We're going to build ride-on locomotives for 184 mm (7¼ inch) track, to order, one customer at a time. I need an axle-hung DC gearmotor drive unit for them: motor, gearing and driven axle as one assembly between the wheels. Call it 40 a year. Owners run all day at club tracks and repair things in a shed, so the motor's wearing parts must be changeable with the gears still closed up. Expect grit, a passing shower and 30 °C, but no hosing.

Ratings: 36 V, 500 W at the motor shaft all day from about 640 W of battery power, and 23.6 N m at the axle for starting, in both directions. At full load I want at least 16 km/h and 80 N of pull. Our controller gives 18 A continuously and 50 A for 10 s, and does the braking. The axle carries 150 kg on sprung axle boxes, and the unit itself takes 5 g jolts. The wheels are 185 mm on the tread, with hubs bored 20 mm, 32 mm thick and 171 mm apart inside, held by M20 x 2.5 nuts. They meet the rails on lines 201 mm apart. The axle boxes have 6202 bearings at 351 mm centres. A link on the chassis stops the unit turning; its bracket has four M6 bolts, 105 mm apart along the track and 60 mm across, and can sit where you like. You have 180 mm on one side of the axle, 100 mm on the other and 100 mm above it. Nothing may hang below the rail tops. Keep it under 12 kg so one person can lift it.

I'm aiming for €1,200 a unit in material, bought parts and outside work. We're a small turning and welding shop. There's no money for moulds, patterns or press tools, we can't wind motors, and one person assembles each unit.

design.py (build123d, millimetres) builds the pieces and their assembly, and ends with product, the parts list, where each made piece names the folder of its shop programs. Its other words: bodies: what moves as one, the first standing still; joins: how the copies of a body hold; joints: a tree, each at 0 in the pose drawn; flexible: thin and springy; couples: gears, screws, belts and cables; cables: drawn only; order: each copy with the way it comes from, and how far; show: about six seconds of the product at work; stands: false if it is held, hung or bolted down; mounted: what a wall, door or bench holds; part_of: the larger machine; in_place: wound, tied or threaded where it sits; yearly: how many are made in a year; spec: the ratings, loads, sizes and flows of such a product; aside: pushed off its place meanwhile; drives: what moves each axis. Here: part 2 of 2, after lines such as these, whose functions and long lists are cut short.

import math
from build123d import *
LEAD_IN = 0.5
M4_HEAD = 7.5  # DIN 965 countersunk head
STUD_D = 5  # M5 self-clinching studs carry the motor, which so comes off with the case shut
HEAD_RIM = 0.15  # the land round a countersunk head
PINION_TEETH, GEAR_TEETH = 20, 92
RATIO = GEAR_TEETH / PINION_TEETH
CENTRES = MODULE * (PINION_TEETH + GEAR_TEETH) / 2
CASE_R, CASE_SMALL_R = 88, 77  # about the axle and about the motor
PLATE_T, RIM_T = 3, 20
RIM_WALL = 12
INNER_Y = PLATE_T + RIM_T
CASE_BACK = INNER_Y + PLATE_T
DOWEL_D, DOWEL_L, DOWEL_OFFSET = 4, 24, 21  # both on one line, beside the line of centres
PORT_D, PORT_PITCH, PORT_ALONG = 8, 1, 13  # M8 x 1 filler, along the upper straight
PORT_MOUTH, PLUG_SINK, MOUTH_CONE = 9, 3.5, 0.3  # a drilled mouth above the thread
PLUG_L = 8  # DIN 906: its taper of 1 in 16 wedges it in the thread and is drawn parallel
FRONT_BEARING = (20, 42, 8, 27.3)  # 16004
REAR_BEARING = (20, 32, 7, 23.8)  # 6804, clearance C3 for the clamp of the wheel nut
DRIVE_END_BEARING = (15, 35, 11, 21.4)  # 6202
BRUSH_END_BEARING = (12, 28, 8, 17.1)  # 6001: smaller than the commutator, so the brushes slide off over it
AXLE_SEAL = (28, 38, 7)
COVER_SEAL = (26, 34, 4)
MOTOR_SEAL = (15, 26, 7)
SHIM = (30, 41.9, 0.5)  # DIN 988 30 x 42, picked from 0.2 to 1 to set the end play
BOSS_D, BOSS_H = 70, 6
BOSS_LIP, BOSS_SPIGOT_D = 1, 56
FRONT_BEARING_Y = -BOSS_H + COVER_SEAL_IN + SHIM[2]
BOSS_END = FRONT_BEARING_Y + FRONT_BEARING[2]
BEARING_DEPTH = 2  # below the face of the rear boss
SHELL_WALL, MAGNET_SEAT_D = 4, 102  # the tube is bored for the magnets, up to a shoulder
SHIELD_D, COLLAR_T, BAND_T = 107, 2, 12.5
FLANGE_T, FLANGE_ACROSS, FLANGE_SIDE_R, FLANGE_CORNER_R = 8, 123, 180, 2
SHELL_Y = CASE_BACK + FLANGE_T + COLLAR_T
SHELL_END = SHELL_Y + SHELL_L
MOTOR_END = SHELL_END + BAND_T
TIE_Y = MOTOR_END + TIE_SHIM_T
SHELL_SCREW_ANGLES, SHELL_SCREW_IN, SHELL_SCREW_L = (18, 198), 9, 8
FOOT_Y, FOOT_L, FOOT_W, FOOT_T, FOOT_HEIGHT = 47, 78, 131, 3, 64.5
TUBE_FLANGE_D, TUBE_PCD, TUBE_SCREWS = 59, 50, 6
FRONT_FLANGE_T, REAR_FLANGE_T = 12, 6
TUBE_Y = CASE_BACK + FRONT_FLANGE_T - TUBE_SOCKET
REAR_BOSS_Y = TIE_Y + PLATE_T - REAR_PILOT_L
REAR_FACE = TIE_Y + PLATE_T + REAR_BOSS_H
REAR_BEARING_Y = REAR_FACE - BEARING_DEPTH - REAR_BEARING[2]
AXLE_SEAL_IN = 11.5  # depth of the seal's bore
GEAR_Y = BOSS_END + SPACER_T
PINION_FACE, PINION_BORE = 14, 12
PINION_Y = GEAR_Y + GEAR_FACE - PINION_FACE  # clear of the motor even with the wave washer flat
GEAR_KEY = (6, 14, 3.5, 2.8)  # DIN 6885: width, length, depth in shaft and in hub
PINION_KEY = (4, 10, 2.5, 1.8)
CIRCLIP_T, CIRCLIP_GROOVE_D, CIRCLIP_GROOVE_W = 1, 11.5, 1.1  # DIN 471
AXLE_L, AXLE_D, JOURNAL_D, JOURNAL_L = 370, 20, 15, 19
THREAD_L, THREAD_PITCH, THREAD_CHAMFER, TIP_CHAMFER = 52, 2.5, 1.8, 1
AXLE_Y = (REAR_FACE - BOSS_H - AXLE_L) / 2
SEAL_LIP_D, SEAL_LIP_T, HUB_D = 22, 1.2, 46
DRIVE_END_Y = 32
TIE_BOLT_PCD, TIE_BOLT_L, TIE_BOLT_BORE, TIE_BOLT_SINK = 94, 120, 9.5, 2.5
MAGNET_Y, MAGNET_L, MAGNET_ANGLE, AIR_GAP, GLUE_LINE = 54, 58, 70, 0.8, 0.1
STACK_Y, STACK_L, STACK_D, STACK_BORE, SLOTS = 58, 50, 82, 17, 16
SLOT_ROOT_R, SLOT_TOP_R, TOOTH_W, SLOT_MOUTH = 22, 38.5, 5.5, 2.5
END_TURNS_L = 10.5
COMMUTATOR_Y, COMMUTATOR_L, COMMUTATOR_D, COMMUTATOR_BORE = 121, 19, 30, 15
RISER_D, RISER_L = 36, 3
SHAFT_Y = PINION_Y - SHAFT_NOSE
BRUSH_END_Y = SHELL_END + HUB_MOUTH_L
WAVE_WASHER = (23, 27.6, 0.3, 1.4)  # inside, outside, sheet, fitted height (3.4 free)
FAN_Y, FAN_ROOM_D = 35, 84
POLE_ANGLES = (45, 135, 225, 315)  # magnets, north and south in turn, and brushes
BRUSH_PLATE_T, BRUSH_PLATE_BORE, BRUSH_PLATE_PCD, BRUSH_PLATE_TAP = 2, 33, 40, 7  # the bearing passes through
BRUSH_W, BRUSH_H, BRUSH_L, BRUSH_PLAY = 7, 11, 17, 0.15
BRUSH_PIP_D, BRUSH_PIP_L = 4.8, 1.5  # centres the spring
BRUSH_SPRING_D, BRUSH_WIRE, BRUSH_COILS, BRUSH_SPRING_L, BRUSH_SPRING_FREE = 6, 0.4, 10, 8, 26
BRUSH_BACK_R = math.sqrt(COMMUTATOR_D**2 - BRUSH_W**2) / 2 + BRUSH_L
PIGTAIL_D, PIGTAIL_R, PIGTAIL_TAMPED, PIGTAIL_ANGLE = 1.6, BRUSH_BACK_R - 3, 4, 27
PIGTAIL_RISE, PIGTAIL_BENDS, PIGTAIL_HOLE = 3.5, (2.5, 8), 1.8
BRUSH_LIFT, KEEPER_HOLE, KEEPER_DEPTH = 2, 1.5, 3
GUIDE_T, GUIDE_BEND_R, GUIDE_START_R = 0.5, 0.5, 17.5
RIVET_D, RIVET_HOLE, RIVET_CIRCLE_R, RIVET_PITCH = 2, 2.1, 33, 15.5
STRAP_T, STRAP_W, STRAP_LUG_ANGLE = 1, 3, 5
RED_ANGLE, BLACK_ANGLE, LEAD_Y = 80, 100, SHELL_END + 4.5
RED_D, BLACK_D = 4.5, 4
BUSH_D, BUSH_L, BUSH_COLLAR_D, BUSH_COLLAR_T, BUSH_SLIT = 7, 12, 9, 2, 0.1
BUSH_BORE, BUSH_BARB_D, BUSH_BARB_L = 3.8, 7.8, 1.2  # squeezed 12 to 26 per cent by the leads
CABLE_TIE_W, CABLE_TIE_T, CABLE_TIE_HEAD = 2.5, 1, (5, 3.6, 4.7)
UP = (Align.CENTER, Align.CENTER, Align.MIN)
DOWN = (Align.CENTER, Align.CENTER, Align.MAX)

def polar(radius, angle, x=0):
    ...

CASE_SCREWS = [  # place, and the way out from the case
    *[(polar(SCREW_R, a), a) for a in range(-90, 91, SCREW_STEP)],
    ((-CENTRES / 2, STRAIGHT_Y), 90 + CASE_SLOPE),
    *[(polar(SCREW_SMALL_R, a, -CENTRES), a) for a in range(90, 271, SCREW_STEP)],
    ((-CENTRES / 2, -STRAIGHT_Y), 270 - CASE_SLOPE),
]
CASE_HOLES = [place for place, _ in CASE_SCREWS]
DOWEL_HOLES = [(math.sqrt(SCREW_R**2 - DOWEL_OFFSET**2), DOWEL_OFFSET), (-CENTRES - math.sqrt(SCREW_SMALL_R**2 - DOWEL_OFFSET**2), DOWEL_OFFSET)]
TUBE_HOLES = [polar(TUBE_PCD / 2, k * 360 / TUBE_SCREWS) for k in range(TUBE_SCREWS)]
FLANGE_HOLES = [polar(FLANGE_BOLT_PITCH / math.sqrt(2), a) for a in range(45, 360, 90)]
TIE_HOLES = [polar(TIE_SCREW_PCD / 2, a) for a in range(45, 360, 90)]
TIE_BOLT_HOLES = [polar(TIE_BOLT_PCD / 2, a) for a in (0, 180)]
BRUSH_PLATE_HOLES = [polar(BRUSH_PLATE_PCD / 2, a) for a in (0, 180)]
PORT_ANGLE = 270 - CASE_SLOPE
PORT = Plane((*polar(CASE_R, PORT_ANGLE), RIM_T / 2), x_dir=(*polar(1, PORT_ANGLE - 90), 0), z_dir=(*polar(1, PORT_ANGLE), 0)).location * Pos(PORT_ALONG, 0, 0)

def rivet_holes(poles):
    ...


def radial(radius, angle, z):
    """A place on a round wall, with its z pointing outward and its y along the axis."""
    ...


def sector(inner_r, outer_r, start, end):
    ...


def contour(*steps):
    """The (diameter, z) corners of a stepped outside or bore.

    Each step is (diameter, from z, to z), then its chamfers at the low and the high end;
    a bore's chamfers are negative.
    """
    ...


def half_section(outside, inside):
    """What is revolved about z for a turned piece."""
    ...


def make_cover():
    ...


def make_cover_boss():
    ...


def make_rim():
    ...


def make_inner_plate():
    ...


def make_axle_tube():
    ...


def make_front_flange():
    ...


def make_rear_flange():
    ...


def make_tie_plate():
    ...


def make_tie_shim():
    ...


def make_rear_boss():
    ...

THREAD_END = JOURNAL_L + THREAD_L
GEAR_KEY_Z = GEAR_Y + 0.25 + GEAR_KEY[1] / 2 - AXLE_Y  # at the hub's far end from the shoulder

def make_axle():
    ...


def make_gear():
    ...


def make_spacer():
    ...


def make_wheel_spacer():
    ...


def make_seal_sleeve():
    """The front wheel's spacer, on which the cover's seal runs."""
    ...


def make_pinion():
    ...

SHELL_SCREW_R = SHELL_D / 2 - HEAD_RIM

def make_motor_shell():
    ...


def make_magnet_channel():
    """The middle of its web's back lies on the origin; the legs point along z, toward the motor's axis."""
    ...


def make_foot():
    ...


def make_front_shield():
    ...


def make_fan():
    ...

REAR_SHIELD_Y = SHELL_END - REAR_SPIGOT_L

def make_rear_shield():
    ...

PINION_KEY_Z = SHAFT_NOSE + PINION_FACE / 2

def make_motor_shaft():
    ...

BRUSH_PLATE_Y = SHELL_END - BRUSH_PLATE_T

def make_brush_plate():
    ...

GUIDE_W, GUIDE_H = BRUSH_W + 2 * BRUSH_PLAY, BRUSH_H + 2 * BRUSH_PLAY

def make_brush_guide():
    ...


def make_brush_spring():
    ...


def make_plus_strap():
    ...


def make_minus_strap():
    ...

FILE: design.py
# ---------------------------------------------------------------- bought: magnets, armature, brushes


def make_magnet():
    with BuildPart() as magnet:
        arc = sector(STACK_D / 2 + AIR_GAP, MAGNET_SEAT_D / 2 - GLUE_LINE, -MAGNET_ANGLE / 2, MAGNET_ANGLE / 2)
        extrude(arc, amount=MAGNET_L, dir=(0, 0, 1))
    return magnet.part


def armature_slots(liner=0.0):
    with BuildSketch() as slots:
        Circle(SLOT_TOP_R - liner)
        Circle(SLOT_ROOT_R + liner, mode=Mode.SUBTRACT)
        with PolarLocations(STACK_D / 4, SLOTS):
            Rectangle(STACK_D / 2, TOOTH_W + 2 * liner, mode=Mode.SUBTRACT)
    return slots.sketch


def make_armature_stack():
    with BuildPart() as stack:
        with BuildSketch():
            Circle(STACK_D / 2)
            Circle(STACK_BORE / 2, mode=Mode.SUBTRACT)
            add(armature_slots(), mode=Mode.SUBTRACT)
            with PolarLocations(STACK_D / 2, SLOTS, start_angle=180 / SLOTS):
                Rectangle(STACK_D - 2 * SLOT_TOP_R + 2, SLOT_MOUTH, mode=Mode.SUBTRACT)
        extrude(amount=STACK_L)
    return stack.part


def make_armature_winding():
    """Coil sides in the lined slots, end turns on both faces, and tails to the commutator's risers."""
    inner_r, outer_r = SLOT_ROOT_R - 6, SLOT_TOP_R
    with BuildPart() as winding:
        extrude(armature_slots(liner=0.3), amount=STACK_L, dir=(0, 0, 1))
        with BuildSketch(Plane.XZ):
            with Locations(*[((inner_r + outer_r) / 2, z) for z in (-END_TURNS_L / 2, STACK_L + END_TURNS_L / 2)]):
                RectangleRounded(outer_r - inner_r, END_TURNS_L, 4)
        revolve(axis=Axis.Z)
        with BuildSketch(Plane.XZ):
            riser_z = COMMUTATOR_Y - STACK_Y
            head_z = STACK_L + END_TURNS_L - 1
            Polygon((RISER_D / 2 - 2.5, riser_z), (SLOT_ROOT_R - 2, head_z), (SLOT_ROOT_R + 1, head_z), (RISER_D / 2, riser_z), align=None)
        tail = extrude(amount=1.2, both=True, mode=Mode.PRIVATE)
        with PolarLocations(0, SLOTS):
            add(tail)
    return winding.part


def make_commutator():
    with BuildPart() as commutator:
        outside = contour((RISER_D, 0, RISER_L), (COMMUTATOR_D, RISER_L, COMMUTATOR_L, 0, LEAD_IN))
        revolve(half_section(outside, contour((COMMUTATOR_BORE, 0, COMMUTATOR_L))), Axis.Z)
        with PolarLocations(COMMUTATOR_D / 2 - 1, SLOTS, start_angle=180 / SLOTS):  # undercut mica
            Box(RISER_D - COMMUTATOR_D, 0.7, COMMUTATOR_L, align=(Align.MIN, Align.CENTER, Align.MIN), mode=Mode.SUBTRACT)
    return commutator.part


# Carbon and pigtail are drawn as they lie in their guide.
CARBON_TOP = BRUSH_PLAY + BRUSH_H


def make_brush_carbon():
    with BuildPart() as carbon:
        with Locations((BRUSH_BACK_R, 0, GUIDE_H / 2)):
            Box(BRUSH_L, BRUSH_W, BRUSH_H, align=(Align.MAX, Align.CENTER, Align.CENTER))
        chamfer(carbon.edges().filter_by(Axis.X), LEAD_IN)
        with Locations(radial(BRUSH_BACK_R, 0, GUIDE_H / 2)):
            Cylinder(BRUSH_PIP_D / 2, BRUSH_PIP_L, align=UP)
        Cylinder(COMMUTATOR_D / 2, GUIDE_H, align=UP, mode=Mode.SUBTRACT)
        with Locations((PIGTAIL_R, 0, BRUSH_PLAY)):
            Cylinder(KEEPER_HOLE / 2, KEEPER_DEPTH, align=UP, mode=Mode.SUBTRACT)
        with Locations((PIGTAIL_R, 0, CARBON_TOP)):
            Cylinder(PIGTAIL_D / 2, PIGTAIL_TAMPED, align=DOWN, mode=Mode.SUBTRACT)
    return carbon.part


def make_brush_pigtail():
    root, end = Vector(PIGTAIL_R, 0), Vector(polar(RIVET_CIRCLE_R, -PIGTAIL_ANGLE))
    span, crown, (tight, wide) = (end - root).length, CARBON_TOP + PIGTAIL_RISE, PIGTAIL_BENDS
    with BuildPart() as pigtail:
        with BuildLine(Plane(root, x_dir=end - root, z_dir=(end - root).cross(Vector(0, 0, 1)))):
            Line((0, CARBON_TOP - PIGTAIL_TAMPED), (0, crown - tight))
            RadiusArc((0, crown - tight), (tight, crown), tight)
            Line((tight, crown), (span - wide, crown))
            RadiusArc((span - wide, crown), (span, crown - wide), wide)
            Line((span, crown - wide), (span, -BRUSH_PLATE_T - 2 * STRAP_T))
        with BuildSketch(Plane.XY.offset(CARBON_TOP - PIGTAIL_TAMPED)):
            with Locations(root):
                Circle(PIGTAIL_D / 2)
        sweep()
    return pigtail.part


def make_lead_bush():
    with BuildPart() as bush:
        barb = [(BUSH_D - 1, -BUSH_L), (BUSH_BARB_D, BUSH_BARB_L - BUSH_L)]
        outside = contour((BUSH_D + 0.2, BUSH_BARB_L - BUSH_L, 0), (BUSH_COLLAR_D, 0, BUSH_COLLAR_T, 0, LEAD_IN))
        revolve(half_section([*barb, *outside], contour((BUSH_BORE, -BUSH_L, BUSH_COLLAR_T))), Axis.Z)
        Box(BUSH_COLLAR_D, BUSH_SLIT, 3 * BUSH_L, align=(Align.MIN, Align.CENTER, Align.CENTER), mode=Mode.SUBTRACT)
    return bush.part


def make_cable_tie(lead_d):
    """Drawn tight round a lead that runs along z, with its head toward -y and its tail cut off."""
    with BuildPart() as tie:
        Cylinder(lead_d / 2 + CABLE_TIE_T, CABLE_TIE_W)
        with Locations((0, -lead_d / 2, 0)):
            Box(*CABLE_TIE_HEAD, align=(Align.CENTER, Align.MAX, Align.CENTER))
        Hole(lead_d / 2)
    return tie.part


# ---------------------------------------------------------------- bought: standard parts


def make_ring(bore, outside, width):
    with BuildPart() as ring:
        Cylinder(outside / 2, width, align=UP)
        Hole(bore / 2)
    return ring.part


def make_inner_ring(bearing):
    bore, _, width, shoulder = bearing
    return make_ring(bore, shoulder, width)


def make_outer_ring(bearing):
    """With the balls and seals, which lie a little below the ring's faces."""
    _, outside, width, shoulder = bearing
    race = outside - (outside - shoulder) / 2.5
    with BuildPart() as ring:
        inside = contour((race, 0, 0.3), (shoulder + 0.1, 0.3, width - 0.3), (race, width - 0.3, width))
        revolve(half_section(contour((outside, 0, width, 0.3, 0.3)), inside), Axis.Z)
    return ring.part


def make_shaft_seal(size):
    """The air side lies on z = 0, and the sprung lip faces the grease at +z."""
    bore, outside, width = size
    r, room = bore / 2, (outside - bore) / 2
    case = [(0.93, 0), (1, 0.1), (1, 0.9), (0.93, 1), (0.76, 1), (0.72, 0.95), (0.72, 0.28)]
    lip = [(0.3, 0.28), (0.25, 0.42), (0.3, 0.56), (0.3, 0.76), (0.36, 0.8), (0.36, 0.88), (0.3, 0.95), (0.23, 0.95), (0, 0.72), (0.205, 0.28), (0.22, 0)]
    with BuildPart() as seal:
        with BuildSketch(Plane.XZ):
            with BuildLine():
                Polyline(*[(r + a * room, b * width) for a, b in case], *[(r + a * width, b * width) for a, b in lip], close=True)
            make_face()
            with Locations((r + 0.34 * width, 0.66 * width)):
                Circle(0.07 * width)
        revolve(axis=Axis.Z)
    return seal.part


def make_wave_washer():
    inside, outside, sheet, height = WAVE_WASHER
    wave = (height - sheet) / 2
    rims = [Edge.make_spline([(*polar(d / 2, a), wave + wave * math.cos(math.radians(3 * a))) for a in range(0, 360, 10)], periodic=True) for d in (inside, outside)]
    with BuildPart() as washer:
        extrude(Face.make_surface_from_curves(*rims), amount=sheet, dir=(0, 0, 1))
    return washer.part


def make_circlip():
    inner, band, lug, gap = CIRCLIP_GROOVE_D / 2, 1.8, 3.3, 3.3
    with BuildPart() as clip:
        with BuildSketch():
            with Locations((0, 0.2 * band)):
                Circle(inner + 0.8 * band)
            with Locations((0, -0.6 * inner)):
                Rectangle(gap + 2 * lug, inner + lug, align=(Align.CENTER, Align.MAX))
            Circle(inner + lug, mode=Mode.INTERSECT)
            Circle(inner, mode=Mode.SUBTRACT)
            Rectangle(gap, inner + 2 * lug, align=(Align.CENTER, Align.MAX), mode=Mode.SUBTRACT)
            with Locations(*[polar(inner + lug / 2, a) for a in (243, 297)]):
                Circle(0.85, mode=Mode.SUBTRACT)
        extrude(amount=CIRCLIP_T)
    return clip.part


def make_key(size):
    with BuildPart() as key:
        with BuildSketch():
            SlotOverall(size[1], size[0])
        extrude(amount=size[0])
        chamfer(key.edges().group_by(Axis.Z)[0] + key.edges().group_by(Axis.Z)[-1], size[0] / 20)
    return key.part


def make_dowel():
    with BuildPart() as dowel:
        Cylinder(DOWEL_D / 2, DOWEL_L, align=UP)
        chamfer(dowel.edges().filter_by(GeomType.CIRCLE), DOWEL_D / 10)
    return dowel.part


def cross_recess(span):
    """The cross of a Phillips drive, sunk below z = 0."""
    with BuildPart() as recess:
        with BuildSketch():
            for turn in (0, 90):
                Rectangle(span, span / 4.5, rotation=turn)
            Rectangle(span / 2.3, span / 2.3, rotation=45)
        extrude(amount=-span / 2)
        Cone(span / 6, span / 2, span / 2, align=DOWN, mode=Mode.INTERSECT)
    return recess.part


def make_countersunk_screw(d, head, length):
    with BuildPart() as screw:
        shank = [(0.8 * d, -length), (d, 0.1 * d - length), (d, -HEAD_RIM - (head - d) / 2)]
        revolve(half_section([*shank, (head, -HEAD_RIM), (head, 0)], [(0, -length), (0, 0)]), Axis.Z)
        add(cross_recess(d), mode=Mode.SUBTRACT)
    return screw.part


def make_pan_screw(d, head, height, length):
    with BuildPart() as screw:
        Cylinder(head / 2, height, align=UP)
        fillet(screw.edges().sort_by(Axis.Z)[-1], height / 2)
        Cylinder(d / 2, length, align=DOWN)
        with Locations((0, 0, height)):
            add(cross_recess(d), mode=Mode.SUBTRACT)
    return screw.part


def make_motor_stud():
    with BuildPart() as stud:
        Cylinder(STUD_D / 2, MOTOR_STUD_L, align=UP)
        chamfer(stud.edges().sort_by(Axis.Z)[-1], 0.6)
    return stud.part


def make_tie_bolt():
    with BuildPart() as bolt:
        Cylinder(8.5 / 2, 5, align=UP)
        Cylinder(5 / 2, TIE_BOLT_L, align=DOWN)
        with BuildSketch(Plane.XY.offset(5)):
            RegularPolygon(4 / 2, 6, major_radius=False)
        extrude(amount=-2.75, mode=Mode.SUBTRACT)
    return bolt.part


def make_port_plug():
    with BuildPart() as plug:
        Cylinder(PORT_D / 2, PLUG_L, align=DOWN)
        chamfer(plug.edges().filter_by(GeomType.CIRCLE), 0.6)
        with BuildSketch():
            RegularPolygon(4 / 2, 6, major_radius=False)
        extrude(amount=-PLUG_L / 2, mode=Mode.SUBTRACT)
    return plug.part


def make_lock_nut(d, across, hexagon, height):
    with BuildPart() as nut:
        with BuildSketch():
            RegularPolygon(across / 2, 6, major_radius=False)
        extrude(amount=height)
        corner = across / math.sqrt(3) * 2
        edge = (corner - across) / 2
        outside = [*contour((corner, 0, hexagon, edge, edge)), (across - 0.4, hexagon), (across - 0.4, height - 0.6), (0.8 * across, height)]
        revolve(half_section(outside, contour((d, 0, height))), Axis.Z, mode=Mode.INTERSECT)
    return nut.part


def make_rivet(grip):
    with BuildPart() as rivet:
        with BuildSketch(Plane.XZ):
            with BuildLine():
                head_r, head_h = 0.875 * RIVET_D, 0.6 * RIVET_D
                Polyline((head_r, 0), (RIVET_D / 2, 0), (RIVET_D / 2, -grip), (head_r, -grip))
                TangentArc((0, head_h), (head_r, 0), tangent=(1, 0))
                TangentArc((0, -grip - head_h), (head_r, -grip), tangent=(1, 0))
                Line((0, head_h), (0, -grip - head_h))
            make_face()
        revolve(axis=Axis.Z)
    return rivet.part


# ---------------------------------------------------------------- places

AXLE_HEIGHT = CASE_R
FLIP = Rot(180, 0, 0)
PINION_TURN = 180 / PINION_TEETH  # a gap of the pinion meets a tooth of the gear
CABLE_TIE_R = SHIELD_D / 2 - BUSH_L - CABLE_TIE_HEAD[2] / 2  # behind the bush, where it takes a pull on the lead
RIVET_GRIP = GUIDE_T + BRUSH_PLATE_T + STRAP_T
CASE_SCREW_L, TUBE_SCREW_L, MOTOR_STUD_L, TIE_SCREW_L, PLATE_SCREW_L = 32, 22, 20, 12, 8


def on_axle(y, place=(0, 0), turn=0):
    return Location((0, y, AXLE_HEIGHT), (-90, 0, 0)) * Location((*place, 0), turn)


def on_motor(y, place=(0, 0), turn=0):
    return on_axle(y, (place[0] - CENTRES, place[1]), turn)


def on_rotor(y):
    return on_motor(y, turn=PINION_TURN)


def key_place(d, key, z):
    return radial(d / 2 - key[2], 0, z) * Rot(0, 0, 90)


BRUSH_PLACES = [on_motor(BRUSH_PLATE_Y, turn=a) * FLIP for a in POLE_ANGLES]

if __name__ == "__main__":
    case_screw, tube_screw, shell_screw = [make_countersunk_screw(4, M4_HEAD, length) for length in (CASE_SCREW_L, TUBE_SCREW_L, SHELL_SCREW_L)]
    tie_screw, plate_screw = make_pan_screw(4, 8, 3.1, TIE_SCREW_L), make_pan_screw(3, 5.6, 2.4, PLATE_SCREW_L)
    motor_stud, tie_bolt = make_motor_stud(), make_tie_bolt()
    m4_nut, m5_nut, m5_washer = make_lock_nut(4, 7, 3.2, 5), make_lock_nut(5, 8, 4.7, 6.2), make_ring(5.3, 10, 1)
    dowel, rivet, magnet, channel, bush = make_dowel(), make_rivet(RIVET_GRIP), make_magnet(), make_magnet_channel(), make_lead_bush()
    guide, carbon, spring, pigtail = make_brush_guide(), make_brush_carbon(), make_brush_spring(), make_brush_pigtail()
    assembly = Compound(children=[
        on_axle(INNER_Y) * make_inner_plate(),  # Inner plate-1
        on_axle(PLATE_T) * make_rim(),  # Rim-1
        on_axle(0) * make_cover(),  # Cover-1
        on_axle(-BOSS_H) * make_cover_boss(),  # Cover boss-1
        *[on_axle(PLATE_T + (RIM_T - DOWEL_L) / 2, p) * dowel for p in DOWEL_HOLES],  # Dowel
        *[on_axle(0, p, 20) * FLIP * case_screw for p in CASE_HOLES],  # Case screw
        *[on_axle(CASE_BACK, p, a) * m4_nut for p, a in CASE_SCREWS],  # Case nut
        on_axle(PLATE_T) * PORT * Pos(0, 0, -PLUG_SINK) * make_port_plug(),  # Port plug-1
        on_axle(INNER_Y) * make_front_flange(),  # Front flange-1
        on_axle(TUBE_Y) * make_axle_tube(),  # Axle tube-1
        on_axle(TIE_Y - REAR_FLANGE_T) * make_rear_flange(),  # Rear flange-1
        on_motor(MOTOR_END) * make_tie_shim(),  # Tie shim-1
        on_axle(TIE_Y) * make_tie_plate(),  # Tie plate-1
        on_axle(REAR_BOSS_Y) * make_rear_boss(),  # Rear boss-1
        *[on_axle(INNER_Y, p) * FLIP * tube_screw for p in TUBE_HOLES],  # Flange screw
        *[on_axle(REAR_FACE, p) * tube_screw for p in TUBE_HOLES],  # Flange screw
        *[on_axle(CASE_BACK + FRONT_FLANGE_T, p) * m4_nut for p in TUBE_HOLES],  # Flange nut
        *[on_axle(TIE_Y - REAR_FLANGE_T, p) * FLIP * m4_nut for p in TUBE_HOLES],  # Flange nut
        *[on_motor(TIE_Y + PLATE_T, p) * tie_screw for p in TIE_HOLES],  # Tie plate screw
        on_axle(AXLE_Y) * make_axle(),  # Axle-1
        on_axle(GEAR_Y) * make_gear(),  # Gear-1
        on_axle(AXLE_Y) * key_place(AXLE_D, GEAR_KEY, GEAR_KEY_Z) * make_key(GEAR_KEY),  # Gear key-1
        on_axle(BOSS_END) * make_spacer(),  # Spacer-1
        on_axle(FRONT_BEARING_Y) * FLIP * make_seal_sleeve(),  # Seal sleeve-1
        on_axle(REAR_FACE - BEARING_DEPTH) * make_wheel_spacer(),  # Wheel spacer-1
        on_axle(BOSS_LIP - BOSS_H) * make_shaft_seal(COVER_SEAL),  # Cover seal-1
        on_axle(FRONT_BEARING_Y - SHIM[2]) * make_ring(*SHIM),  # Shim-1
        on_axle(FRONT_BEARING_Y) * make_inner_ring(FRONT_BEARING),  # Front bearing inner-1
        on_axle(FRONT_BEARING_Y) * make_outer_ring(FRONT_BEARING),  # Front bearing outer-1
        on_axle(REAR_BEARING_Y) * make_inner_ring(REAR_BEARING),  # Rear bearing inner-1
        on_axle(REAR_BEARING_Y) * make_outer_ring(REAR_BEARING),  # Rear bearing outer-1
        on_axle(INNER_Y + AXLE_SEAL_IN) * FLIP * make_shaft_seal(AXLE_SEAL),  # Axle seal-1
        on_motor(INNER_Y) * make_front_shield(),  # Front shield-1
        *[on_motor(INNER_Y, p) * motor_stud for p in FLANGE_HOLES],  # Motor stud
        *[on_motor(CASE_BACK + FLANGE_T, p) * m5_washer for p in FLANGE_HOLES],  # Motor washer
        *[on_motor(CASE_BACK + FLANGE_T + 1, p) * m5_nut for p in FLANGE_HOLES],  # Motor nut
        on_motor(SHELL_Y) * make_motor_shell(),  # Motor shell-1
        Location((-CENTRES, FOOT_Y + FOOT_L / 2, AXLE_HEIGHT)) * make_foot(),  # Foot-1
        *[on_motor(MAGNET_Y, turn=a) * magnet for a in POLE_ANGLES],  # Magnet
        *[on_motor(MAGNET_Y + MAGNET_L / 2) * radial(MAGNET_SEAT_D / 2, a - 45, 0) * FLIP * channel for a in POLE_ANGLES],  # Magnet channel
        on_motor(REAR_SHIELD_Y) * make_rear_shield(),  # Rear shield-1
        *[on_motor(MOTOR_END - TIE_BOLT_SINK, p) * tie_bolt for p in TIE_BOLT_HOLES],  # Tie bolt
        *[on_motor(SHELL_END - SHELL_SCREW_IN) * radial(SHELL_SCREW_R, a, 0) * shell_screw for a in SHELL_SCREW_ANGLES],  # Shell screw
        on_rotor(SHAFT_Y) * make_motor_shaft(),  # Motor shaft-1
        on_rotor(STACK_Y) * make_armature_stack(),  # Armature stack-1
        on_rotor(STACK_Y) * make_armature_winding(),  # Armature winding-1
        on_rotor(COMMUTATOR_Y) * make_commutator(),  # Commutator-1
        on_rotor(FAN_Y) * make_fan(),  # Fan-1
        on_rotor(PINION_Y) * make_pinion(),  # Pinion-1
        on_rotor(SHAFT_Y) * key_place(PINION_BORE, PINION_KEY, PINION_KEY_Z) * make_key(PINION_KEY),  # Pinion key-1
        on_rotor(PINION_Y - CIRCLIP_T) * make_circlip(),  # Circlip-1
        on_motor(INNER_Y + SEAL_LIP_T + MOTOR_SEAL[2]) * FLIP * make_shaft_seal(MOTOR_SEAL),  # Motor seal-1
        on_motor(DRIVE_END_Y) * make_inner_ring(DRIVE_END_BEARING),  # Drive end bearing inner-1
        on_motor(DRIVE_END_Y) * make_outer_ring(DRIVE_END_BEARING),  # Drive end bearing outer-1
        on_motor(BRUSH_END_Y) * make_inner_ring(BRUSH_END_BEARING),  # Brush end bearing inner-1
        on_motor(BRUSH_END_Y) * make_outer_ring(BRUSH_END_BEARING),  # Brush end bearing outer-1
        on_motor(BRUSH_END_Y + BRUSH_END_BEARING[2]) * make_wave_washer(),  # Wave washer-1
        on_motor(BRUSH_PLATE_Y) * make_brush_plate(),  # Brush plate-1
        *[on_motor(BRUSH_PLATE_Y, p) * FLIP * plate_screw for p in BRUSH_PLATE_HOLES],  # Brush plate screw
        *[place * guide for place in BRUSH_PLACES],  # Brush guide
        on_motor(SHELL_END) * make_plus_strap(),  # Plus strap-1
        on_motor(SHELL_END) * make_minus_strap(),  # Minus strap-1
        *[on_motor(SHELL_END + STRAP_T, p) * rivet for p in rivet_holes(POLE_ANGLES)],  # Rivet
        *[place * carbon for place in BRUSH_PLACES],  # Brush
        *[place * radial(BRUSH_BACK_R, 0, GUIDE_H / 2) * spring for place in BRUSH_PLACES],  # Brush spring
        *[place * pigtail for place in BRUSH_PLACES],  # Brush pigtail
        *[on_motor(LEAD_Y) * radial(SHIELD_D / 2, a, 0) * bush for a in (RED_ANGLE, BLACK_ANGLE)],  # Lead bush
        on_motor(LEAD_Y) * radial(CABLE_TIE_R, RED_ANGLE, 0) * Rot(0, 0, -90) * make_cable_tie(RED_D),  # Red lead tie-1
        on_motor(LEAD_Y) * radial(CABLE_TIE_R, BLACK_ANGLE, 0) * Rot(0, 0, 90) * make_cable_tie(BLACK_D),  # Black lead tie-1
    ])


# ---------------------------------------------------------------- product

FROM_FRONT, FROM_REAR, FROM_ABOVE = [0, -1, 0], [0, 1, 0], [0, 0, 1]
MOTOR_RPM, MOTOR_NM, MOTOR_PEAK_NM, MESH_EFFICIENCY = 2500, 1.9, 5.4, 0.95
STEEL, ALUMINIUM, BLACK = "mild steel S235", "aluminium 6061-T6", "black paint"
ARMATURE = "armature for a 4-pole DC motor, 36 V 500 W 2500 rpm, class H, 82 x 50, wound to order on the maker's shaft, commutator skimmed, balanced G6.3"
FRONT_BEARING_UNIT = {"bought": "deep-groove ball bearing 16004-2RS, 20 x 42 x 8", "material": "steel", "finish": "bright steel"}
CABLE_TIE = {"bought": "cable tie 2.5 x 100, heat-stabilised nylon, 80 N", "material": "pa66", "finish": "natural white nylon", "grams": 0.15}
BRUSH = "motor carbon brush 7 x 11 x 17, with spring pip, keeper hole and a side pigtail of 1.5 mm2"


def copies(name, last, first=1):
    return [f"{name}-{k}" for k in range(first, last + 1)]


def put(names, way=None, travel=0):
    step = {"put": [names] if isinstance(names, str) else names}
    return {**step, "from": way, "travel": travel} if way else step


def lay(names, *path):
    return {**put(names), "path": list(path)}


def outward(angle, length=1):
    """A way square to the axle, in the product."""
    x, y = polar(length, angle)
    return [x, 0, -y]


def flange_nuts(first, off):
    """The nuts of one tube flange come in from the side, the lower two from below."""
    lower = copies("Flange nut", first + 2, first + 1)
    upper = [name for name in copies("Flange nut", first + TUBE_SCREWS - 1, first) if name not in lower]
    return [lay(lower, [0, off, 0], [0, 0, -CASE_R]), lay(upper, [0, off, 0], [0, 0, CASE_R + 10])]


def load_guide(k, angle):
    """Spring and brush go in at the guide's mouth; the pigtail's end is then led through the plate into its strap."""
    return [
        lay(f"Brush spring-{k}", outward(angle, -BRUSH_BACK_R - BRUSH_SPRING_L / 2), [0, -20, 0]),
        lay(f"Brush-{k}", outward(angle, -BRUSH_L - 1), [0, -20, 0]),
        {**put(f"Brush pigtail-{k}"), "in_place": "threaded"},
    ]


def made(name, material, finish, **more):
    return {name: {"folder": name.lower().replace(" ", "_"), "material": material, "finish": finish, **more}}


def thread(d, pitch, start, end, male=False):
    return {"male": male, "d": d, "pitch": pitch, "from": list(start), "to": list(end)}


def countersunk(d, pitch, head, length, grams, finish="zinc steel"):
    shank = thread(d, pitch, (0, 0, -HEAD_RIM - (head - d) / 2), (0, 0, -length), male=True)
    return {"bought": f"countersunk screw with cross recess DIN 965 M{d}x{length}", "material": "steel", "finish": finish, "grams": grams, "threads": [shank]}

def lead(d, finish, angle, loose):
    """From its strap, out through its bush, and on through the loose points."""
    way = Vector(outward(angle))
    tag = on_motor(SHELL_END + STRAP_T + d / 2, polar(RIVET_CIRCLE_R, angle)).position
    bush = [on_motor(LEAD_Y, polar(r, angle)).position for r in (SHIELD_D / 2 - BUSH_L - 1, SHIELD_D / 2 + BUSH_COLLAR_T + 1)]
    points = [tag, *bush, *[Vector(p) for p in loose]]
    legs = [(b - a).normalized() for a, b in zip(points[2:], points[3:])]
    ways = [way] * 3 + [(a + b).normalized() for a, b in zip(legs, legs[1:] + legs[-1:])]
    return {"d": d, "finish": finish, "through": [["frame", list(p), list(w)] for p, w in zip(points, ways)]}


RED_RUN = [
    (-80, 156, 12), (-98, 171, 8), (-112, 181, 10), (-123, 200, 14), (-130, 226, 28), (-127, 246, 52), (-118, 257, 75), (-104, 261, 97), (-82, 252, 118),
    (-52, 233, 137), (-25, 206, 148), (-6, 174, 150), (7, 145, 141), (15, 129, 123), (21, 127, 96), (20, 127, 62), (4, 126, 28), (-24, 124, 8),
    (-60, 125, 2.5), (-92, 138, 2.5), (-110, 152, 2.5), (-118, 162, 4), (-126, 174, 9),
]
BLACK_RUN = [(-96, 158, 15), (-94, 185, 18), (-97, 215, 18), (-112, 239, 12), (-133, 261, 5), (-154, 271, 2), (-176, 261, 2), (-199, 235, 2), (-219, 210, 2)]

product = {
    "name": "Axle-hung DC gearmotor drive unit",
    "yearly": 40,
    "pieces": {
        **made("Inner plate", STEEL, BLACK),
        **made("Rim", ALUMINIUM, BLACK, inside="aluminium", threads=[thread(PORT_D, PORT_PITCH, *[(PORT * Pos(0, 0, -z)).position for z in (PLUG_SINK, RIM_WALL)])]),
        **made("Cover", STEEL, BLACK),
        **made("Cover boss", STEEL, BLACK),
        **made("Front flange", STEEL, BLACK),
        **made("Axle tube", STEEL, BLACK),
        **made("Rear flange", STEEL, BLACK),
        **made("Tie plate", STEEL, BLACK),
        **made("Tie shim", "stainless steel 304", "stainless steel"),
        **made("Rear boss", STEEL, BLACK),
        **made("Axle", "alloy steel 42CrMo4", "bright steel", threads=[thread(AXLE_D, THREAD_PITCH, (0, 0, z), (0, 0, z + THREAD_L), male=True) for z in (JOURNAL_L, AXLE_L - THREAD_END)]),
        **made("Gear", "steel C45", "steel"),
        **made("Spacer", "free-cutting steel 11SMnPb30", "steel"),
        **made("Wheel spacer", "steel C45", "bright steel"),
        **made("Seal sleeve", "steel C45", "bright steel"),
        **made("Pinion", "case-hardening steel 16MnCr5", "steel"),
        **made("Front shield", ALUMINIUM, "aluminium"),
        **made("Motor shell", STEEL, BLACK),
        **made("Foot", STEEL, BLACK),
        **made("Magnet channel", "stainless steel 304", "stainless steel"),
        **made("Fan", ALUMINIUM, "aluminium"),
        **made("Rear shield", ALUMINIUM, "aluminium"),
        **made("Motor shaft", "steel C45", "bright steel"),
        **made("Brush plate", "phenolic laminate", "#c9b27a plastic"),
        **made("Brush guide", "brass C260", "brass"),
        **made("Brush spring", "spring steel", "steel"),
        **made("Plus strap", "copper", BLACK),
        **made("Minus strap", "copper", BLACK),
        "Magnet": {"bought": "ferrite magnet arc for a DC motor stator, R50.9 x R41.8 x 58, 70 degrees, grade Y30BH, HcJ 230 kA/m at least", "material": "ferrite", "finish": "dark grey ferrite", "grams": 147},
        "Armature stack": {"bought": ARMATURE, "material": "electrical steel", "finish": "steel", "grams": 1330},
        "Armature winding": {"bought": ARMATURE, "material": "copper", "finish": "copper", "grams": 620},
        "Commutator": {"bought": ARMATURE, "material": "copper", "finish": "copper", "grams": 55},
        "Brush": {"bought": BRUSH, "material": "copper graphite", "finish": "black", "grams": 2.2},
        "Brush pigtail": {"bought": BRUSH, "material": "copper rope", "finish": "copper", "grams": 0.5, "flexible": True},
        "Lead bush": {"bought": "slit push-in sleeve grommet for a 7 mm hole, cable 4 to 4.5, EPDM", "material": "rubber EPDM", "finish": "black rubber", "grams": 0.6},
        "Red lead tie": CABLE_TIE,
        "Black lead tie": CABLE_TIE,
        "Front bearing inner": {**FRONT_BEARING_UNIT, "grams": 15},
        "Front bearing outer": {**FRONT_BEARING_UNIT, "grams": 35},
        "Rear bearing inner": {"bought": "BEARING 6804"},
        "Rear bearing outer": {"bought": "BEARING 6804"},
        "Drive end bearing inner": {"bought": "BEARING 6202"},
        "Drive end bearing outer": {"bought": "BEARING 6202"},
        "Brush end bearing inner": {"bought": "BEARING 6001"},
        "Brush end bearing outer": {"bought": "BEARING 6001"},
        "Axle seal": {"bought": "rotary shaft seal 28 x 38 x 7, type A, nbr", "material": "rubber", "finish": "black rubber", "grams": 7},
        "Cover seal": {"bought": "rotary shaft seal 26 x 34 x 4, type A, nbr", "material": "rubber", "finish": "black rubber", "grams": 3},
        "Motor seal": {"bought": "rotary shaft seal 15 x 26 x 7, type A, nbr", "material": "rubber", "finish": "black rubber", "grams": 5.5},
        "Shim": {"bought": "shim ring 30 x 42 x 0.5, steel, DIN 988", "material": "steel", "finish": "bright steel", "grams": 2.6},
        "Wave washer": {"bought": "wave spring washer for bearing 6001, 27.6 x 23 x 0.3, 40 N", "material": "spring steel", "finish": "bright steel", "grams": 0.43, "flexible": True},
        "Circlip": {"bought": "shaft circlip DIN 471 12 x 1, groove 11.5 x 1.1", "material": "spring steel", "finish": "blackened spring steel", "grams": 0.5, "flexible": True},
        "Gear key": {"bought": "parallel key DIN6885 A 6 x 6 x 14, steel C45", "material": "steel C45", "finish": "bright steel", "grams": 3.6},
        "Pinion key": {"bought": "parallel key DIN6885 A 4 x 4 x 10, steel C45", "material": "steel C45", "finish": "bright steel", "grams": 1.2},
        "Dowel": {"bought": f"ISO2338 {DOWEL_D}x{DOWEL_L}"},
        # Nylon-insert nuts lock the through screws, and thread locker those in the shields. Sealant goes on the rim's faces,
        # both pilots of the inner plate, the plug, and under the heads that lie inside the case.
        "Case screw": {**countersunk(4, 0.7, M4_HEAD, CASE_SCREW_L, 3), "bought": f"countersunk screw with cross recess DIN 965 M4, 35 long, cropped to {CASE_SCREW_L}"},
        "Flange screw": countersunk(4, 0.7, M4_HEAD, TUBE_SCREW_L, 2, "blackened steel"),
        "Tie plate screw": {"bought": f"ISO7045 M4x{TIE_SCREW_L}", "finish": "blackened steel"},
        "Shell screw": countersunk(4, 0.7, M4_HEAD, SHELL_SCREW_L, 0.9, "blackened steel"),
        "Motor stud": {"bought": f"STUD M{STUD_D}x{MOTOR_STUD_L}", "finish": "zinc steel"},
        "Case nut": {"bought": "ISO10511 M4", "finish": "zinc steel"},
        "Flange nut": {"bought": "ISO10511 M4", "finish": "blackened steel"},
        "Motor nut": {"bought": "ISO7040 M5", "finish": "zinc steel"},
        "Motor washer": {"bought": "ISO7089 M5", "finish": "zinc steel"},
        "Tie bolt": {"bought": f"ISO4762 M5x{TIE_BOLT_L}"},
        "Brush plate screw": {"bought": f"ISO7045 M3x{PLATE_SCREW_L}"},
        "Port plug": {
            "bought": "taper screw plug DIN906 M8x1, steel, hexagon socket 4", "material": STEEL, "finish": "blackened steel", "grams": 2.5,
            "threads": [{**thread(PORT_D, PORT_PITCH, (0, 0, 0), (0, 0, -PLUG_L), male=True), "taper": "1:16"}],
        },
        "Rivet": {"bought": f"RIVET {RIVET_D}x{RIVET_GRIP}", "finish": "copper"},
    },
    "bodies": {
        "frame": ["Inner plate-1"],
        "axle": ["Axle-1", "Gear-1", "Gear key-1", "Spacer-1", "Seal sleeve-1", "Wheel spacer-1", "Front bearing inner-1", "Rear bearing inner-1"],
        "armature": [
            "Motor shaft-1", "Armature stack-1", "Armature winding-1", "Commutator-1", "Fan-1", "Pinion-1", "Pinion key-1", "Circlip-1",
            "Drive end bearing inner-1", "Brush end bearing inner-1",
        ],
    },
    "joins": [
        ["Cover boss-1", "Cover-1", "weld"],  # TIG fillet inside the case
        ["Axle tube-1", "Front flange-1", "weld"],  # TIG fillets, on a mandrel; both flanges are trued afterwards
        ["Axle tube-1", "Rear flange-1", "weld"],
        ["Foot-1", "Motor shell-1", "weld"],  # a 3 mm MAG fillet along each edge of the saddle, under the ramps, before the shell is bored
        *[[name, "Motor shell-1", "weld"] for name in copies("Magnet channel", 4)],  # TIG tacks from inside, at the web's four corners and clear of the tie bolts, in a jig pinned in the shell's screw holes
        *[[name, "Motor shell-1", "glue"] for name in copies("Magnet", 4)],  # heat-curing epoxy
        *[[name, "Rim-1", "press"] for name in copies("Dowel", 2)],
        *[[name, "Inner plate-1", "press"] for name in copies("Motor stud", 4)],
        *[[name, "Rear shield-1", "press"] for name in copies("Lead bush", 2)],
        *[[name, strap, "solder"] for name, strap in zip(copies("Brush pigtail", 4), ("Plus strap-1", "Minus strap-1") * 2)],
        ["Axle seal-1", "Front flange-1", "press"],
        ["Cover seal-1", "Cover boss-1", "press"],
        ["Motor seal-1", "Front shield-1", "press"],
        *[[name, "Axle-1", "press"] for name in ("Gear-1", "Front bearing inner-1", "Rear bearing inner-1")],
        *[[name, "Axle-1", "glue"] for name in ("Seal sleeve-1", "Wheel spacer-1")],  # retaining compound, until the wheels clamp them
        ["Pinion-1", "Motor shaft-1", "glue"],  # retaining compound keeps the keyed slip fit from fretting
        *[[name, "Motor shaft-1", "press"] for name in ("Armature stack-1", "Commutator-1", "Fan-1", "Drive end bearing inner-1", "Brush end bearing inner-1")],
    ],
    "joints": [  # in the vehicle the frame also swings a little about the axle, on the same two bearings
        {"name": "axle", "type": "hinge", "on": "frame", "moves": "axle", "at": [0, GEAR_Y, AXLE_HEIGHT], "axis": [0, 1, 0]},
        {"name": "armature", "type": "hinge", "on": "frame", "moves": "armature", "at": [-CENTRES, STACK_Y, AXLE_HEIGHT], "axis": [0, 1, 0]},
    ],
    "couples": [{"follows": "armature", "drive": "axle", "ratio": -RATIO, "between": ["Pinion-1", "Gear-1"]}],
    "drives": [{
        "joint": "axle", "by": ["Magnet-1", "Armature stack-1"], "brake": False, "speed": round(MOTOR_RPM * 6 / RATIO),
        "rated": round(MOTOR_NM * RATIO * MESH_EFFICIENCY, 1), "peak": round(MOTOR_PEAK_NM * RATIO * MESH_EFFICIENCY, 1),
    }],
    # One rail: 36 V DC from the vehicle's battery, through its 25 A fuse, the contactor that its stop button opens, and its reversing
    # controller, which gives 50 A for 10 s at most and holds the rms current to the rated 18 A. The unit has no brake, encoder, sensor or board.
    # Red lead, 4 mm2: soldered to the plus strap, and so are the pigtails of brushes 1 and 3.
    # Black lead, 4 mm2: soldered to the minus strap, and so are those of brushes 2 and 4. The armature closes the circuit; rivets, guides
    # and springs carry no load current.
    "cables": [lead(RED_D, "#e0202a plastic", RED_ANGLE, RED_RUN), lead(BLACK_D, "black rubber", BLACK_ANGLE, BLACK_RUN)],
    "order": [
        {"group": "tube", "steps": [put("Front flange-1"), put("Axle tube-1", FROM_REAR, 10), put("Rear flange-1", FROM_REAR, 10)]},
        {"group": "cover", "steps": [put("Cover-1"), put("Cover boss-1", FROM_FRONT, 15), put("Cover seal-1", FROM_REAR, 20), put("Shim-1", FROM_REAR, 20)]},
        {"group": "stator", "steps": [
            put("Motor shell-1"),
            put("Foot-1", FROM_ABOVE, 20),
            put(copies("Magnet channel", 4), FROM_FRONT, 80),
            put(copies("Magnet", 4), FROM_FRONT, 80),  # between the channels, up to the shoulder
        ]},
        {"group": "rotor", "steps": [
            put("Motor shaft-1"),
            # The winder presses stack and commutator on bare, winds and varnishes them on this shaft, and skims the commutator on
            # the journals; here all three go on as one
            put(["Armature stack-1", "Armature winding-1", "Commutator-1"], FROM_REAR, 115),
            put("Fan-1", FROM_FRONT, 55),  # the rotor is then balanced as a whole
            put(["Drive end bearing inner-1", "Drive end bearing outer-1"], FROM_FRONT, 45),
            put(["Brush end bearing inner-1", "Brush end bearing outer-1"], FROM_REAR, 20),
        ]},
        {"group": "brush gear", "steps": [
            put("Brush plate-1"),
            put(copies("Brush guide", 4), FROM_FRONT, 20),
            put(["Plus strap-1", "Minus strap-1"], FROM_REAR, 10),
            put(copies("Rivet", 8), FROM_REAR, 10),
            *[step for k, a in enumerate(POLE_ANGLES, 1) for step in load_guide(k, a)],
            {**put(["Red lead tie-1", "Black lead tie-1"]), "in_place": "tied"},  # once both leads are soldered on
        ]},
        {"group": "brush end", "steps": [
            put("Rear shield-1"),
            put("Wave washer-1", FROM_FRONT, 35),
            put("@brush gear", FROM_FRONT, 25),  # its leads run freely out through the bare holes
            put(copies("Brush plate screw", 2), FROM_FRONT, 30),
            *[put(name, outward(a), 20) for name, a in zip(copies("Lead bush", 2), (RED_ANGLE, BLACK_ANGLE))],  # slipped onto the leads by their slits
        ]},
        {"group": "drive end", "steps": [put("Front shield-1"), put("Motor seal-1", FROM_REAR, 25)]},
        {"group": "motor", "steps": [
            put("@brush end"),
            {**put("@rotor", FROM_FRONT, 35), "aside": {name: outward(a, BRUSH_LIFT) for name, a in zip(copies("Brush", 4), POLE_ANGLES)}},  # on their keeper wires
            put("@stator", FROM_FRONT, 140),
            put("@drive end", FROM_FRONT, 45),  # over a fitting sleeve, which spares the seal's lip
            *[put(name, outward(a), 15) for name, a in zip(copies("Shell screw", 2), SHELL_SCREW_ANGLES)],
            put(copies("Tie bolt", 2), FROM_REAR, 135),
            put("Pinion key-1", outward(PINION_TURN), 8),
            put("Pinion-1", FROM_FRONT, 25),
            put("Circlip-1", FROM_FRONT, 10),
        ]},
        {"group": "axle", "steps": [
            put("Axle-1"),
            put("Gear key-1", outward(0), 8),
            put("Gear-1", FROM_FRONT, 140),
            put("Spacer-1", FROM_FRONT, 125),
            put(["Front bearing inner-1", "Front bearing outer-1"], FROM_FRONT, 125),
        ]},
        put("Inner plate-1"),
        put(copies("Motor stud", 4), FROM_FRONT, 25),
        put("@tube", FROM_REAR, 10),
        put(copies("Flange screw", 6), FROM_FRONT, 30),
        *flange_nuts(1, 10),
        put("@motor", FROM_REAR, 160),
        put(copies("Motor washer", 4), FROM_REAR, 11),
        put(copies("Motor nut", 4), FROM_REAR, 10),
        put("Axle seal-1", FROM_FRONT, 20),
        put("@axle", FROM_FRONT, 275),
        put("Tie shim-1", FROM_REAR, 10),
        put("Tie plate-1", FROM_REAR, 115),
        put(["Rear bearing inner-1", "Rear bearing outer-1"], FROM_REAR, 120),
        put("Rear boss-1", FROM_REAR, 120),
        put(copies("Flange screw", 12, 7), FROM_REAR, 30),
        *flange_nuts(7, -10),  # a box spanner 10 across holds the one beside the motor
        put(copies("Tie plate screw", 4), FROM_REAR, 20),
        {"group": "rim", "steps": [put("Rim-1"), put(copies("Dowel", 2), FROM_FRONT, 30)]},
        put("@rim", FROM_FRONT, 140),
        put("@cover", FROM_FRONT, 125),
        put(copies("Case screw", 16), FROM_FRONT, 45),
        *[lay(f"Case nut-{k}", [0, 8, 0], outward(a, 40)) for k, (_, a) in enumerate(CASE_SCREWS, 1)],
        put("Port plug-1", outward(PORT_ANGLE), 15),
        put("Seal sleeve-1", FROM_FRONT, 110),
        put("Wheel spacer-1", FROM_REAR, 110),
    ],
    "show": [
        {"move": {"axle": 360}, "seconds": 2},
        {"move": {"axle": 1080}, "seconds": 2, "steady": True},
        {"move": {"axle": 0}, "seconds": 2.5},
    ],
    "stands": False,
    "part_of": "ride-on miniature locomotive",
    "mounted": ["Foot-1"],  # the wheels and axle boxes carry it by the axle, and the foot takes only a torque link
    "spec": {
        "grams": 10000,
        "size": [CASE_R + CENTRES + CASE_SMALL_R, AXLE_L, 2 * CASE_R],
        "volts": 36,
        "watts": 640,
        "mates": [["Axle-1", "M20"]],
        "loads": [{"joint": "axle", "newton_metres": round(MOTOR_PEAK_NM * RATIO * MESH_EFFICIENCY, 1)}],
    },
}
